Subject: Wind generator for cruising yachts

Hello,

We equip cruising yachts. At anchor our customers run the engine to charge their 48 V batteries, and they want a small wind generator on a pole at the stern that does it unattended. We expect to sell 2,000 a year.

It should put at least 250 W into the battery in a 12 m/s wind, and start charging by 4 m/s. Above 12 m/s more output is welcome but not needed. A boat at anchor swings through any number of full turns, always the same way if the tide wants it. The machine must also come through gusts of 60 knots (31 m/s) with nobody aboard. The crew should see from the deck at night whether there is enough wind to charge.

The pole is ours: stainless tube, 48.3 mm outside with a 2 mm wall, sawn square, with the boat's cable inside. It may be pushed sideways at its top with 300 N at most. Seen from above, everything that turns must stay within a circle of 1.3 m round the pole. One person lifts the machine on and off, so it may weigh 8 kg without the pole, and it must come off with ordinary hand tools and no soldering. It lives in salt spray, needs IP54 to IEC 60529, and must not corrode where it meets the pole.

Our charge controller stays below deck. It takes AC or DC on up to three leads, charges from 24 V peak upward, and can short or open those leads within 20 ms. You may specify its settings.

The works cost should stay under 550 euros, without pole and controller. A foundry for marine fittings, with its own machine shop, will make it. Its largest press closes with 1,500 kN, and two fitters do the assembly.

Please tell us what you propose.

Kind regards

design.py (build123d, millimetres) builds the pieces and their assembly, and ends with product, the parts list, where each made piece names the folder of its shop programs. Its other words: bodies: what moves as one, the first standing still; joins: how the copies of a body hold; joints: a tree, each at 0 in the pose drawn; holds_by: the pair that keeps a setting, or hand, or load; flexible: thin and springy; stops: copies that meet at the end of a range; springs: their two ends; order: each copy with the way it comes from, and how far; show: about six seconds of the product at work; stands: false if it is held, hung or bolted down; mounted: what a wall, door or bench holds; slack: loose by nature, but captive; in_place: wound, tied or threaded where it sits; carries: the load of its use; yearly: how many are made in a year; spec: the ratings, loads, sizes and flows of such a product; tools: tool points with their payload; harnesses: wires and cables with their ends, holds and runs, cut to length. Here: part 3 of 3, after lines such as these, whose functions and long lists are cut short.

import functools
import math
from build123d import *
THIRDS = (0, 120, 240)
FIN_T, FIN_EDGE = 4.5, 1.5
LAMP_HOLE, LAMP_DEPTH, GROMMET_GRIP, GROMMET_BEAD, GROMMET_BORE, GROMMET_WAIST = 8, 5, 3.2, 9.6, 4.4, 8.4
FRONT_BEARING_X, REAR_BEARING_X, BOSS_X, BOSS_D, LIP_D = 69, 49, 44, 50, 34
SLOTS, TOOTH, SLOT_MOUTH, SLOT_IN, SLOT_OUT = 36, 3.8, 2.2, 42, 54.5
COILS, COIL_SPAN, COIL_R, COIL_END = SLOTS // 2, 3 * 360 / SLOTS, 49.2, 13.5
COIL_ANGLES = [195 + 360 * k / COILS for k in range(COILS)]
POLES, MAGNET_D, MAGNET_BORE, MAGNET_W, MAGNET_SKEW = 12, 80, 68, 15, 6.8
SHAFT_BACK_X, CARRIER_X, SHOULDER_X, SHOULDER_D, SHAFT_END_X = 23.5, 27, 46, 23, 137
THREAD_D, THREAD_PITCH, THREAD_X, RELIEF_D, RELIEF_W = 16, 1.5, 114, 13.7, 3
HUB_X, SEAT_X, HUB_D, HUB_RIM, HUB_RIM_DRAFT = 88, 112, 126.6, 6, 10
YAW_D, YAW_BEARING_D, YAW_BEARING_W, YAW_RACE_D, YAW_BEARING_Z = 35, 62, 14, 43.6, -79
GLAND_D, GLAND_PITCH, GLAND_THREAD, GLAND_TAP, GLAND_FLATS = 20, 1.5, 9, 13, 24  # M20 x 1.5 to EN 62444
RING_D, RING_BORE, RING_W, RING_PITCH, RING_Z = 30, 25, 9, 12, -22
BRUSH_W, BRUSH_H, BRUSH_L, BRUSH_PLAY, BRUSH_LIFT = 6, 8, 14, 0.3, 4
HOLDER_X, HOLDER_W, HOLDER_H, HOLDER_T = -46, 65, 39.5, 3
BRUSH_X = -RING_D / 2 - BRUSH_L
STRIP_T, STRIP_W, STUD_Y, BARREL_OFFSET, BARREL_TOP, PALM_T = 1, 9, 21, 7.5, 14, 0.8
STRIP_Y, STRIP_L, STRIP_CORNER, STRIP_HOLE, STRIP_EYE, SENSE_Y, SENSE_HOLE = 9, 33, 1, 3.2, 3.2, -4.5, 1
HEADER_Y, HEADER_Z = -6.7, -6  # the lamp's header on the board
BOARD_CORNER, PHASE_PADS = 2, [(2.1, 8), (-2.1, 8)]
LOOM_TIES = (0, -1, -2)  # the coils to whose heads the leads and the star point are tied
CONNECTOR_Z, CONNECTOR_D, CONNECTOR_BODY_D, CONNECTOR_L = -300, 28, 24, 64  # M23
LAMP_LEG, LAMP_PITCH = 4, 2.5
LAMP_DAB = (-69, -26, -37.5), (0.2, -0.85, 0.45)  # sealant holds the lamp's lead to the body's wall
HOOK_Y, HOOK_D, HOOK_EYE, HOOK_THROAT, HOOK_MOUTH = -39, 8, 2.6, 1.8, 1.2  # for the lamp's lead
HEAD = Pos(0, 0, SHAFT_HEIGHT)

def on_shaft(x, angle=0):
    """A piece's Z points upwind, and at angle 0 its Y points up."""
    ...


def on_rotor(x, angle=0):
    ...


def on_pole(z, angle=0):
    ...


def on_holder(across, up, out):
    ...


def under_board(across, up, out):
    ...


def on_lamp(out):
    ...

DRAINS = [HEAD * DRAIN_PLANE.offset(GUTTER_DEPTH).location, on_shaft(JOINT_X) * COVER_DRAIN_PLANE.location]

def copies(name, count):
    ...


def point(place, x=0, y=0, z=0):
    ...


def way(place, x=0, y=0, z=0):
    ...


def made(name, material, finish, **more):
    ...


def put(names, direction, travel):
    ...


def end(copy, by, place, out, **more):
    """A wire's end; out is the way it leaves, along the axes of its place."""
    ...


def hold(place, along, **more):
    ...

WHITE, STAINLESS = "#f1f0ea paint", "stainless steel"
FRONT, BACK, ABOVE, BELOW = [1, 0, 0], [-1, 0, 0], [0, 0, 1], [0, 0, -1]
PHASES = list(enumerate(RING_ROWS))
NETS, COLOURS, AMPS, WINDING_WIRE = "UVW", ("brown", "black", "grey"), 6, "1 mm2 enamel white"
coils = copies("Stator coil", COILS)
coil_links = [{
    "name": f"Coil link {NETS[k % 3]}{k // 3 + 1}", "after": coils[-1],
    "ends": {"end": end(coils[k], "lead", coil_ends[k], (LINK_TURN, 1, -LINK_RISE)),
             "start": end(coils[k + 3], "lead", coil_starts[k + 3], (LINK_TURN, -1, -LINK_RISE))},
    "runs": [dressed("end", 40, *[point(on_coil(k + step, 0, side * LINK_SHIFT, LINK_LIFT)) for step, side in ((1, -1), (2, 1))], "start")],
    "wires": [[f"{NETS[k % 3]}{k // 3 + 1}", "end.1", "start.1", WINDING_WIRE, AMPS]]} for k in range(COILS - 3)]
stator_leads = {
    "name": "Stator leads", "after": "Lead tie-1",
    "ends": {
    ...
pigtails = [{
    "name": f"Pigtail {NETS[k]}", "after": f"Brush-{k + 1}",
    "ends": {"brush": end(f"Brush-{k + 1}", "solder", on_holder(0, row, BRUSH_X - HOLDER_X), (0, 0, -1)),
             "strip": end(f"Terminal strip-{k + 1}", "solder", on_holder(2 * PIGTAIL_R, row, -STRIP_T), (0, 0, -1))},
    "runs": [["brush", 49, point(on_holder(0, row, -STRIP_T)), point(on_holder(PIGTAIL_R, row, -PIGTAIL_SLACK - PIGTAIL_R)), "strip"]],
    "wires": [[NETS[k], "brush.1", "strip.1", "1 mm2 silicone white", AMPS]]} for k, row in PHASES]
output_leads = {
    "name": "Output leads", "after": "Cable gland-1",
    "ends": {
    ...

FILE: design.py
lamp_supply = {
    "name": "Lamp board supply", "after": "Lamp board-1",
    "ends": {
        **{f"strip {NETS[k]}": end(f"Terminal strip-{k + 1}", "solder", on_holder(SENSE_Y, row, -STRIP_T), (0, 0, -1)) for k, row in PHASES[1:]},
        "pad V": {"board": "Lamp board-1", "ref": "J1", "out": BACK}, "pad W": {"board": "Lamp board-1", "ref": "J3", "out": BACK}},
    "holds": {f"floor {net}": hold(under_board(*pad, HOLDER_T / 2), (0, 0, 1), by="Brush holder-1") for net, pad in zip(NETS[1:], PHASE_PADS)},
    "runs": [["strip V", 22, "floor V", 3, "pad V"], ["strip W", 24, "floor W", 3, "pad W"]],
    "wires": [[NETS[k], f"strip {NETS[k]}.1", f"pad {NETS[k]}.1", f"0.25 mm2 PTFE {COLOURS[k]}", 0.02] for k, _ in PHASES[1:]]}

# Each of the lamp's legs has a shrink sleeve over its solder.
lamp_lead = {
    "name": "Lamp lead", "after": "Charge lamp-1",
    "ends": {"lamp": end("Charge lamp-1", "solder", on_lamp(-LAMP_DEPTH - 1 - LAMP_LEG), (0, 0, -1), row=[0, 1, 0], pitch=LAMP_PITCH),
             "board": {"board": "Lamp board-1", "ref": "J2", "after": "Holder screw-1"}},
    "holds": {"dab": hold(HEAD * Pos(LAMP_DAB[0]), LAMP_DAB[1], by="glue", on="Body-1"),
              "hook": hold(on_holder(HOOK_Y, HEADER_Z, HOLDER_T / 2), (0, 0, 1), by="Brush holder-1", after="Holder screw-1")},
    "runs": [{"via": ["lamp", 31, "dab", 33, "hook", 38, "board"], "cover": "sleeve"}],
    "wires": [["W", "board.1", "lamp.1", "0.25 mm2 PTFE blue", 0.008], ["LAMP", "board.2", "lamp.2", "0.25 mm2 PTFE red", 0.008]]}

product = {
    "name": "Marine wind generator 420 W, 48 V",
    "yearly": 2000,
    "pieces": {
        # the four castings of A356 are heat treated to T6
        **made("Body", "aluminium A356", WHITE),
        **made("Front cover", "aluminium A356", WHITE),
        **made("Yaw shaft", "aluminium A356", WHITE),
        **made("Clamp cap", "aluminium A356", WHITE),
        **made("Pole insert", "rubber EPDM", "black rubber"),
        **made("Pole", "stainless steel 316", STAINLESS),
        **made("Hub", "aluminium A380", WHITE),
        **made("Blade", "SMC", "#1a2386 paint"),
        **made("Blade core", "foam", "#e6dcb4 plastic"),  # rigid, closed-cell foam
        **made("Blade bush", "stainless steel 316", STAINLESS),
        **made("Nose cone", "ASA", "#f1f0ea plastic"),
        **made("Shaft", "stainless steel 316", STAINLESS, threads=[{
            "male": True, "d": THREAD_D, "pitch": THREAD_PITCH, "from": [0, 0, THREAD_X - SHAFT_BACK_X], "to": [0, 0, SHAFT_END_X - SHAFT_BACK_X]}]),
        **made("Hub collar", "stainless steel 316", STAINLESS),
        **made("Inner spacer", "stainless steel 316", STAINLESS),
        **made("Outer spacer", "aluminium 6061-T6", "aluminium"),
        **made("Magnet carrier", "mild steel S235", "zinc steel"),
        **made("Magnet", "magnet NdFeB", "nickel"),
        **made("Magnet cage", "PBT-GF30 V0", "black plastic"),
        **made("Magnet sleeve", "insulation winding", "black plastic"),
        **made("Stator core", "electrical steel M270-35A", "dark grey paint"),
        **made("Slot liner", "aramid paper", "#efe8d0 plastic"),
        **made("Slot wedge", "G10 laminate", "#9aa65a plastic"),
        **made("Stator coil", "copper winding", "copper"),
        **made("Ring sleeve", "PBT-GF30 V0", "black plastic"),
        **made("Ring spacer", "PBT-GF30 V0", "black plastic"),
        **made("Slip ring", "phosphor bronze", "phosphor bronze"),
        **made("Brush holder", "PBT-GF30 V0", "black plastic"),
        **made("Brush", "graphite", "graphite"),  # a brush grade, impregnated with copper
        **made("Brush spring", "stainless steel 304", STAINLESS),
        **made("Terminal strip", "brass C260", "tin"),
        **made("Lamp board", "FR4", "green plastic"),
        **made("Board potting", "cast polyurethane", "clear"),
        # All three bearings are greased for life, with light-contact seals (LLH) on both sides, so that a light wind turns them.
        # The shaft's are C3. The yaw bearing has normal clearance, of which the neck's grip leaves about 0.006, so that the head hardly rocks;
        # 35 N m of tilt load its balls to a fifth of their static rating. Only the sizes are named
        "Shaft bearing outer ring": {"bought": "BEARING 6203"},
        "Shaft bearing inner ring": {"bought": "BEARING 6203"},
        "Yaw bearing outer ring": {"bought": "BEARING 6007"},
        "Yaw bearing inner ring": {"bought": "BEARING 6007"},
        "Cover circlip": {"bought": "circlip DIN 472 40 x 1.75", "material": "stainless spring steel 301", "finish": STAINLESS, "grams": 5, "flexible": True},
        "Neck circlip": {"bought": "circlip DIN 472 62 x 2", "material": "stainless spring steel 301", "finish": STAINLESS, "grams": 11, "flexible": True},
        "Yaw circlip": {"bought": "circlip DIN 471 35 x 1.5", "material": "stainless spring steel 301", "finish": STAINLESS, "grams": 4, "flexible": True},
        "Shaft circlip": {"bought": "circlip DIN 471 17 x 1", "material": "stainless spring steel 301", "finish": STAINLESS, "grams": 1, "flexible": True},
        "Hub key": {"bought": "parallel key DIN 6885 A 5 x 5 x 18", "material": "stainless steel 316", "finish": STAINLESS, "grams": 3},
        "Carrier key": {"bought": "parallel key DIN 6885 A 5 x 5 x 16", "material": "stainless steel 316", "finish": STAINLESS, "grams": 3},
        "Cover O-ring": {"bought": "ORING 120x1.5", "material": "rubber NBR", "finish": "black rubber"},
        # Stainless fasteners are A4. Torques in N m: cover 5, clamp 3, blades 7 to 8, hub nut 30, brush holder and clip 0.6
        # PTFE jointing paste goes wherever stainless meets bare aluminium: threads, screw seats, and the hub's bore, keyway, sockets and faces.
        "Cover screw": {"bought": "ISO4762 M5x35", "finish": STAINLESS},
        "Clamp screw": {"bought": "ISO4762 M5x20", "finish": STAINLESS},
        "Blade screw": {"bought": "ISO4762 M6x30", "finish": STAINLESS},
        "Isolating washer": {"bought": "nylon washer 6.4 x 17 x 0.5", "material": "PA6", "finish": "white plastic", "grams": 0.1},
        "Spreading washer": {"bought": "thick washer DIN 7349 6.4 x 17 x 3", "material": "stainless steel 316", "finish": STAINLESS, "grams": 4.6},
        "Conical washer": {"bought": "conical spring washer DIN 6796 6.4 x 14 x 1.5", "material": "stainless spring steel 301", "finish": STAINLESS, "grams": 1.4},
        "Blade nut": {"bought": "ISO7040 M6", "finish": STAINLESS},
        "Hub washer": {"bought": "ISO7089 M16", "finish": STAINLESS},
        "Hub nut": {"bought": "ISO7040 M16x1.5", "finish": STAINLESS},
        "Holder screw": {"bought": "ISO4762 M4x12", "finish": STAINLESS},
        "Holder washer": {"bought": "ISO7089 M4", "finish": STAINLESS},
        "Holder spring washer": {"bought": "DIN137 M4", "finish": STAINLESS},
        "Lock washer": {"bought": "serrated safety washer 5.3 x 9 x 0.6", "material": "stainless steel 316", "finish": STAINLESS, "grams": 0.2},
        "Set screw": {"bought": "ISO4026 M4x5", "finish": STAINLESS},  # with a locking patch to DIN 267-28
        "Terminal stud": {"bought": "ISO4017 M3x12", "finish": "brass"},
        "Terminal nut": {"bought": "ISO4032 M3", "finish": "brass"},
        "Terminal washer": {"bought": "DIN137 M3", "finish": STAINLESS},
        "Cable lug": {"bought": "ring terminal DIN 46234 3-2.5, tinned, with heat-shrink sleeve", "material": "copper", "finish": "tin", "grams": 1},
        "Coil lacing": {"bought": "polyester lacing twine 0.6", "material": "fabric", "finish": "#efe8d0 plastic", "grams": 0.03},
        "Lead tie": {"bought": "polyester lacing tape 2.5, class F", "material": "fabric", "finish": "#efe8d0 plastic", "grams": 0.1},
        "Lead clip": {"bought": "heat-stabilised nylon P-clip 5.5 x 10, hole 4.5", "material": "PA6", "finish": "black plastic", "grams": 0.6},
        "Drain wick": {"bought": "polyester felt wick 4.5 x 8", "material": "felt", "finish": "white felt", "grams": 0.04},
        "Charge lamp": {"bought": "LED 5", "finish": "blue plastic"},
        "Lamp grommet": {"bought": "sealing grommet for a 5 mm LED in an 8 mm hole", "material": "rubber EPDM", "finish": "black rubber", "grams": 0.3},
        "Cable gland": {"bought": "cable gland M20 x 1.5 with three-hole seal", "material": "PA6", "finish": "black plastic", "grams": 12,
                        "threads": [{"male": True, "d": GLAND_D, "pitch": GLAND_PITCH, "from": [0, 0, 0], "to": [0, 0, -GLAND_THREAD]}]},
        "Gland seal": {"bought": "flat sealing washer for an M20 gland", "material": "rubber EPDM", "finish": "black rubber", "grams": 0.3},
        "Connector": {"bought": "sealed three-pole cable connector M23 250 V 25 A, with three-hole seal", "material": "PA6", "finish": "black plastic", "grams": 30},
        "Connector buffer": {"bought": "waterproof closed-cell EPDM foam sleeve 23 x 36 x 22", "material": "foam", "finish": "dark grey rubber", "grams": 1.5},
    },
    "bodies": {
        "mast": ["Pole-1"],
        "head": [
            "Body-1", "Yaw bearing outer ring-1", "Neck circlip-1", "Lamp grommet-1", "Charge lamp-1", "Brush holder-1",
            *copies("Holder washer", 3), *copies("Holder screw", 3), *copies("Brush spring", 3), *copies("Terminal strip", 3),
            *copies("Holder spring washer", 3), *copies("Lock washer", 7)[4:], *copies("Drain wick", 2),
            *copies("Terminal stud", 3), *copies("Terminal nut", 6), *copies("Cable lug", 3), *copies("Terminal washer", 3),
            "Lamp board-1", "Board potting-1", "Front cover-1", "Cover O-ring-1", *copies("Cover screw", 3),
            "Stator core-1", *copies("Slot liner", SLOTS), *copies("Slot wedge", SLOTS), *copies("Stator coil", COILS),
            *copies("Coil lacing", 2 * COILS), *copies("Lead tie", 3), "Lead clip-1",
            *copies("Shaft bearing outer ring", 2), "Outer spacer-1", "Cover circlip-1"],
        "rotor": [
            "Shaft-1", *copies("Shaft bearing inner ring", 2), "Inner spacer-1", "Carrier key-1", "Magnet carrier-1", "Shaft circlip-1",
            *copies("Magnet", POLES), "Magnet cage-1", "Magnet sleeve-1", "Hub collar-1", "Hub key-1", "Hub-1", "Hub washer-1", "Hub nut-1",
            *copies("Blade", 3), *copies("Blade core", 3), *copies("Blade bush", 6), *copies("Blade screw", 6),
            *copies("Isolating washer", 6), *copies("Spreading washer", 6), *copies("Conical washer", 6), *copies("Blade nut", 6), "Nose cone-1"],
        **{f"brush {k + 1}": [f"Brush-{k + 1}"] for k, _ in PHASES},
        "connector": ["Connector-1", "Connector buffer-1"],
    },
    "joins": [
        ["Pole insert-1", "Pole-1", "press"],  # stretched on, then squeezed between the yaw shaft and its cap
        ["Yaw bearing inner ring-1", "Yaw shaft-1", "glue"],  # low-strength retaining compound fills the play; shoulder and circlip hold it
        ["Yaw bearing outer ring-1", "Body-1", "press"],  # with retaining compound, which keeps it tight when the neck is hot
        *[[name, "Ring sleeve-1", "glue"] for name in copies("Slip ring", 3) + copies("Ring spacer", 3)],
        ["Lamp grommet-1", "Body-1", "glue"],  # sealant
        ["Charge lamp-1", "Lamp grommet-1", "press"],
        *[[f"Terminal stud-{k + 1}", f"Terminal strip-{k + 1}", "solder"] for k, _ in PHASES],
        *[["Board potting-1", name, "glue"] for name in ("Brush holder-1", "Lamp board-1")],
        ["Stator core-1", "Front cover-1", "press"],  # shrunk in at 100 C, with retaining compound
        *[[name, "Stator core-1", "glue"] for name in copies("Slot liner", SLOTS) + copies("Slot wedge", SLOTS)],  # varnish
        *[[name, f"Slot liner-{round((angle + side * COIL_SPAN / 2) * SLOTS / 360) % SLOTS + 1}", "glue"]
          for name, angle in zip(copies("Stator coil", COILS), COIL_ANGLES) for side in (-1, 1)],
        *[[name, f"Stator coil-{k % COILS + 1}", "tie"] for k, name in enumerate(copies("Coil lacing", 2 * COILS))],
        *[[name, coils[k], "tie"] for name, k in zip(copies("Lead tie", 3), LOOM_TIES)],
        ["Connector buffer-1", "Connector-1", "press"],  # stretched on
        ["Drain wick-1", "Body-1", "press"],
        ["Drain wick-2", "Front cover-1", "press"],
        *[[name, "Shaft-1", "press"] for name in copies("Shaft bearing inner ring", 2)],
        ["Magnet carrier-1", "Shaft-1", "press"],  # the fit centres it; key and circlip hold it
        *[[name, "Magnet carrier-1", "glue"] for name in ["Magnet cage-1", *copies("Magnet", POLES)]],
        *[["Magnet sleeve-1", name, "glue"] for name in copies("Magnet", POLES)],
        *[[f"Blade-{k}", f"Blade core-{k}", "overmould"] for k in (1, 2, 3)],  # laminated round it
        *[[name, f"Blade-{k // 2 + 1}", "glue"] for k, name in enumerate(copies("Blade bush", 6))],  # epoxy
        ["Nose cone-1", "Hub-1", "snap"],
    ],
    # No motor: the wind turns both axes, from about 3 m/s. The alternator takes 3.7 N m from the rotor at 1390 rpm;
    # shorted by the controller's brake, it takes up to 18.4 N m, but doesn't hold the rotor still.
    "joints": [
        {"name": "yaw", "type": "hinge", "on": "mast", "moves": "head", "at": point(on_pole(YAW_BEARING_Z + YAW_BEARING_W / 2)), "axis": ABOVE, "holds_by": "load"},
        {"name": "rotor", "type": "hinge", "on": "head", "moves": "rotor", "at": point(on_shaft(FRONT_BEARING_X)), "axis": BACK, "holds_by": "load"},
        # a brush also follows 4 of wear past its stop on the ring
        *[{"name": f"brush {k + 1}", "type": "slide", "on": "head", "moves": f"brush {k + 1}", "at": point(HEAD, BRUSH_X, 0, RING_Z + row),
           "axis": FRONT, "range": [-BRUSH_LIFT, 0]} for k, row in PHASES],
        {"name": "connector", "type": "ball", "on": "mast", "moves": "connector", "at": point(on_pole(CONNECTOR_Z)), "axis": ABOVE, "range": [-5, 5], "slack": True},
    ],
    "stops": [{"joint": f"brush {k + 1}", "at": 0, "between": [f"Brush-{k + 1}", f"Slip ring-{k + 1}"]} for k, _ in PHASES],
    "springs": [{"copy": f"Brush spring-{k + 1}", "from": ["head", point(on_holder(0, row, 0))],
                 "to": [f"brush {k + 1}", point(on_holder(0, row, BRUSH_X - HOLDER_X))]} for k, row in PHASES],
    "harnesses": [*coil_links, stator_leads, *pigtails, output_leads, lamp_supply, lamp_lead],
    "order": [
        {"group": "stator", "steps": [
            {"put": ["Stator core-1"]},
            put(copies("Slot liner", SLOTS), FRONT, 40),
            # wound on a former, then laid into the slots one after the other
            *[{"put": [name], "in_place": "wound"} for name in copies("Stator coil", COILS)],
            put(copies("Slot wedge", SLOTS), FRONT, 55),
            {"put": copies("Coil lacing", 2 * COILS), "in_place": "tied"},
            {"put": copies("Lead tie", 3), "in_place": "tied"}]},

        # The magnets are laid on unmagnetised; the cured rotor is balanced, and then magnetised whole.
        {"group": "magnet rotor", "steps": [
            {"put": ["Shaft-1"]},
            put("Carrier key-1", way(on_rotor(0), 1), 15),
            put("Magnet carrier-1", BACK, 55),
            put("Shaft circlip-1", BACK, 10),
            put("Magnet cage-1", FRONT, 85),
            *[put(name, way(on_rotor(0, 360 * k / POLES), 1), 20) for k, name in enumerate(copies("Magnet", POLES))],
            put("Magnet sleeve-1", BACK, 50)]},
        {"group": "alternator", "steps": [
            {"put": ["Front cover-1"]},
            put("@stator", BACK, 60),  # the cover is heated bare, and cools before the bearings go in
            put(["Shaft bearing outer ring-1", "Shaft bearing inner ring-1"], BACK, 65),
            put(["Outer spacer-1", "Inner spacer-1"], BACK, 55),
            put(["Shaft bearing outer ring-2", "Shaft bearing inner ring-2"], BACK, 45),
            put("Cover circlip-1", BACK, 35),
            # Both bearings guide the shaft before the magnets reach the stack; a sleeve in the snout backs the inner rings.
            put("@magnet rotor", BACK, 125),
            put("Cover O-ring-1", BACK, 45),
            put("Drain wick-2", BELOW, 20),
            put("Hub collar-1", FRONT, 65),
            put("Hub key-1", way(on_rotor(0), 1), 15)]},
        # Each lead is soldered into its bare ring, away from the plastic, and goes down the sleeve's bore ahead of it.
        *[{"group": f"wired ring {k}", "steps": [{"put": [f"Slip ring-{k}"]}]} for k in (1, 2, 3)],
        {"group": "slip rings", "steps": [
            {"put": ["Ring sleeve-1"]},
            *[put(name, ABOVE, 45) for k in (1, 2, 3) for name in (f"@wired ring {k}", f"Ring spacer-{k}")]]},
        {"group": "plug", "steps": [
            {"put": ["Connector-1"]},
            put("Connector buffer-1", ABOVE, 45)]},
        {"group": "yaw unit", "steps": [
            {"put": ["Yaw shaft-1"]},
            put("@slip rings", ABOVE, 25),
            put("Set screw-1", way(on_pole(0), 1), 10),
            put("Gland seal-1", BELOW, 70),
            put("Cable gland-1", BELOW, 80),  # its body is screwed in first; then seal and dome nut go up the leads, which stay untwisted
            put("@plug", BELOW, 20)]},  # it doesn't pass the gland: the braid goes on, and then its contacts are crimped
        # Each pigtail is threaded through spring and strip, and soldered, on the open bench.
        {"group": "terminals", "steps": [
            {"put": copies("Terminal strip", 3)},
            put(copies("Terminal stud", 3), BACK, 15),
            put(copies("Brush spring", 3), FRONT, 35),
            put(copies("Brush", 3), FRONT, 20)]},
        # The lamp board comes with its two wires; they go through the tray's floor and are soldered to the strips before it is potted.
        {"group": "brush gear", "steps": [
            {"put": ["Brush holder-1"]},
            put("@terminals", BACK, 50),
            put(copies("Terminal nut", 3), FRONT, 35),
            put("Lamp board-1", FRONT, 30),
            {"put": ["Board potting-1"], "in_place": "poured"}]},
        {"group": "nacelle", "steps": [
            {"put": ["Body-1"]},
            put(["Yaw bearing outer ring-1", "Yaw bearing inner ring-1"], BELOW, 30),
            put("Neck circlip-1", BELOW, 15),
            put("Drain wick-1", way(DRAINS[0], z=1), 20),
            put("Lamp grommet-1", way(on_lamp(0), z=1), 15),
            {"put": ["Charge lamp-1"], "path": [way(on_lamp(0), z=-40), [140, 0, 0]]},  # with its lead and plug on
            put("@yaw unit", BELOW, 95),
            {"put": ["Yaw circlip-1"], "path": [[0, 0, 72], [90, 0, 0]]},
            {"put": ["@brush gear"], "path": [[0, 0, 42], [120, 0, 0]]},  # the keeper pin is drawn out once it is in place
            put(copies("Holder washer", 2), FRONT, 110),
            put(copies("Holder spring washer", 2), FRONT, 110),
            put(copies("Holder screw", 2), FRONT, 120),  # then the lamp's lead is drawn into its hook, and plugged
            # The alternator lies beside the mouth while its leads are connected and clipped.
            put(copies("Cable lug", 3), FRONT, 110),
            put(copies("Terminal washer", 3), FRONT, 110),
            put(copies("Terminal nut", 6)[3:], FRONT, 110),
            *[put(name, FRONT, 65) for name in ("Lead clip-1", "Holder washer-3", "Holder spring washer-3", "Holder screw-3")],
            # It swings round to the mouth and goes straight in, drain down; its leads rise into their arch.
            put("@alternator", FRONT, 45),
            put(copies("Lock washer", 7)[4:], FRONT, 20),
            put(copies("Cover screw", 3), FRONT, 50)]},
        # a blade comes out of its mould with the core inside
        # Its bushes are bonded in on a jig that copies the hub's seat and sockets.
        *[{"group": f"blade {k}", "steps": [
            {"put": [f"Blade core-{k}"]},
            put(f"Blade-{k}", FRONT, 60),
            put(copies("Blade bush", 2 * k)[-2:], FRONT, 25)]} for k in (1, 2, 3)],
        # The blades are a matched set; the lips guide each onto its seat, and its bushes place it.
        {"group": "wind wheel", "steps": [
            {"put": ["Hub-1"]},
            *[put(f"@blade {k}", FRONT, 40) for k in (1, 2, 3)],
            put(copies("Blade screw", 6), FRONT, 45),
            put(copies("Isolating washer", 6), BACK, 30),
            put(copies("Spreading washer", 6), BACK, 30),
            put(copies("Conical washer", 6), BACK, 30),
            put(copies("Blade nut", 6), BACK, 30)]},
        {"put": ["Pole-1"]},
        put("Pole insert-1", ABOVE, 70),
        put("@nacelle", ABOVE, 280),
        put("Clamp cap-1", way(on_pole(0), 1), 40),
        put(copies("Lock washer", 4), way(on_pole(0), 1), 40),
        put(copies("Clamp screw", 4), way(on_pole(0), 1), 40),
        put("@wind wheel", FRONT, 60),
        put("Hub washer-1", FRONT, 35),
        put("Hub nut-1", FRONT, 35),
        put("Nose cone-1", FRONT, 70),
    ],
    "show": [
        {"move": {"yaw": -150, "rotor": 180}, "seconds": 1.8},
        {"move": {"yaw": 30, "rotor": 720}, "seconds": 2},
        {"light": True, "move": {"yaw": 0, "rotor": 2160}, "seconds": 2.8, "steady": True},
    ],
    "carries": [{"on": ["Hub-1"], "newtons": 250, "way": BACK}],
    "stands": False,
    "mounted": ["Pole-1"],
    "spec": {
        "grams": 6800 + 1830,
        "size": [680, None, None],
        # Volts and watts are the battery's, amps and hz the alternator's; the IP number is an estimate.
        "volts": 48, "amps": 6, "watts": 420, "hz": 139, "ka": 0.05, "watts_lost": 60, "cooling": "wind over the housing", "ip": 54,
        "mates": [["Pole insert-1", "tube 48.3"], ["Cable gland-1", "gland M20"], ["Shaft-1", "M16x1.5"]],
        "swap": {"pull": ABOVE, "grip": "Body-1", "release": "four clamp screws and the connector", "live": False, "tools": True},
        "loads": [
            {"joint": "rotor", "newton_metres": 26},  # the peak when the stop switch shorts the phases
            # a gust of 35 m/s across the fin, and its thrust on the blades
            {"on": "Body-1", "newtons": 40, "way": [0, 1, 0], "at": point(HEAD, -350, -FIN_T / 2, 160)},
            *[{"on": f"Blade-{k + 1}", "newtons": 83, "way": BACK, "at": point(on_rotor(SEAT_X, angle), 10, 380, 7)} for k, angle in enumerate(THIRDS)],
        ],
    },
}
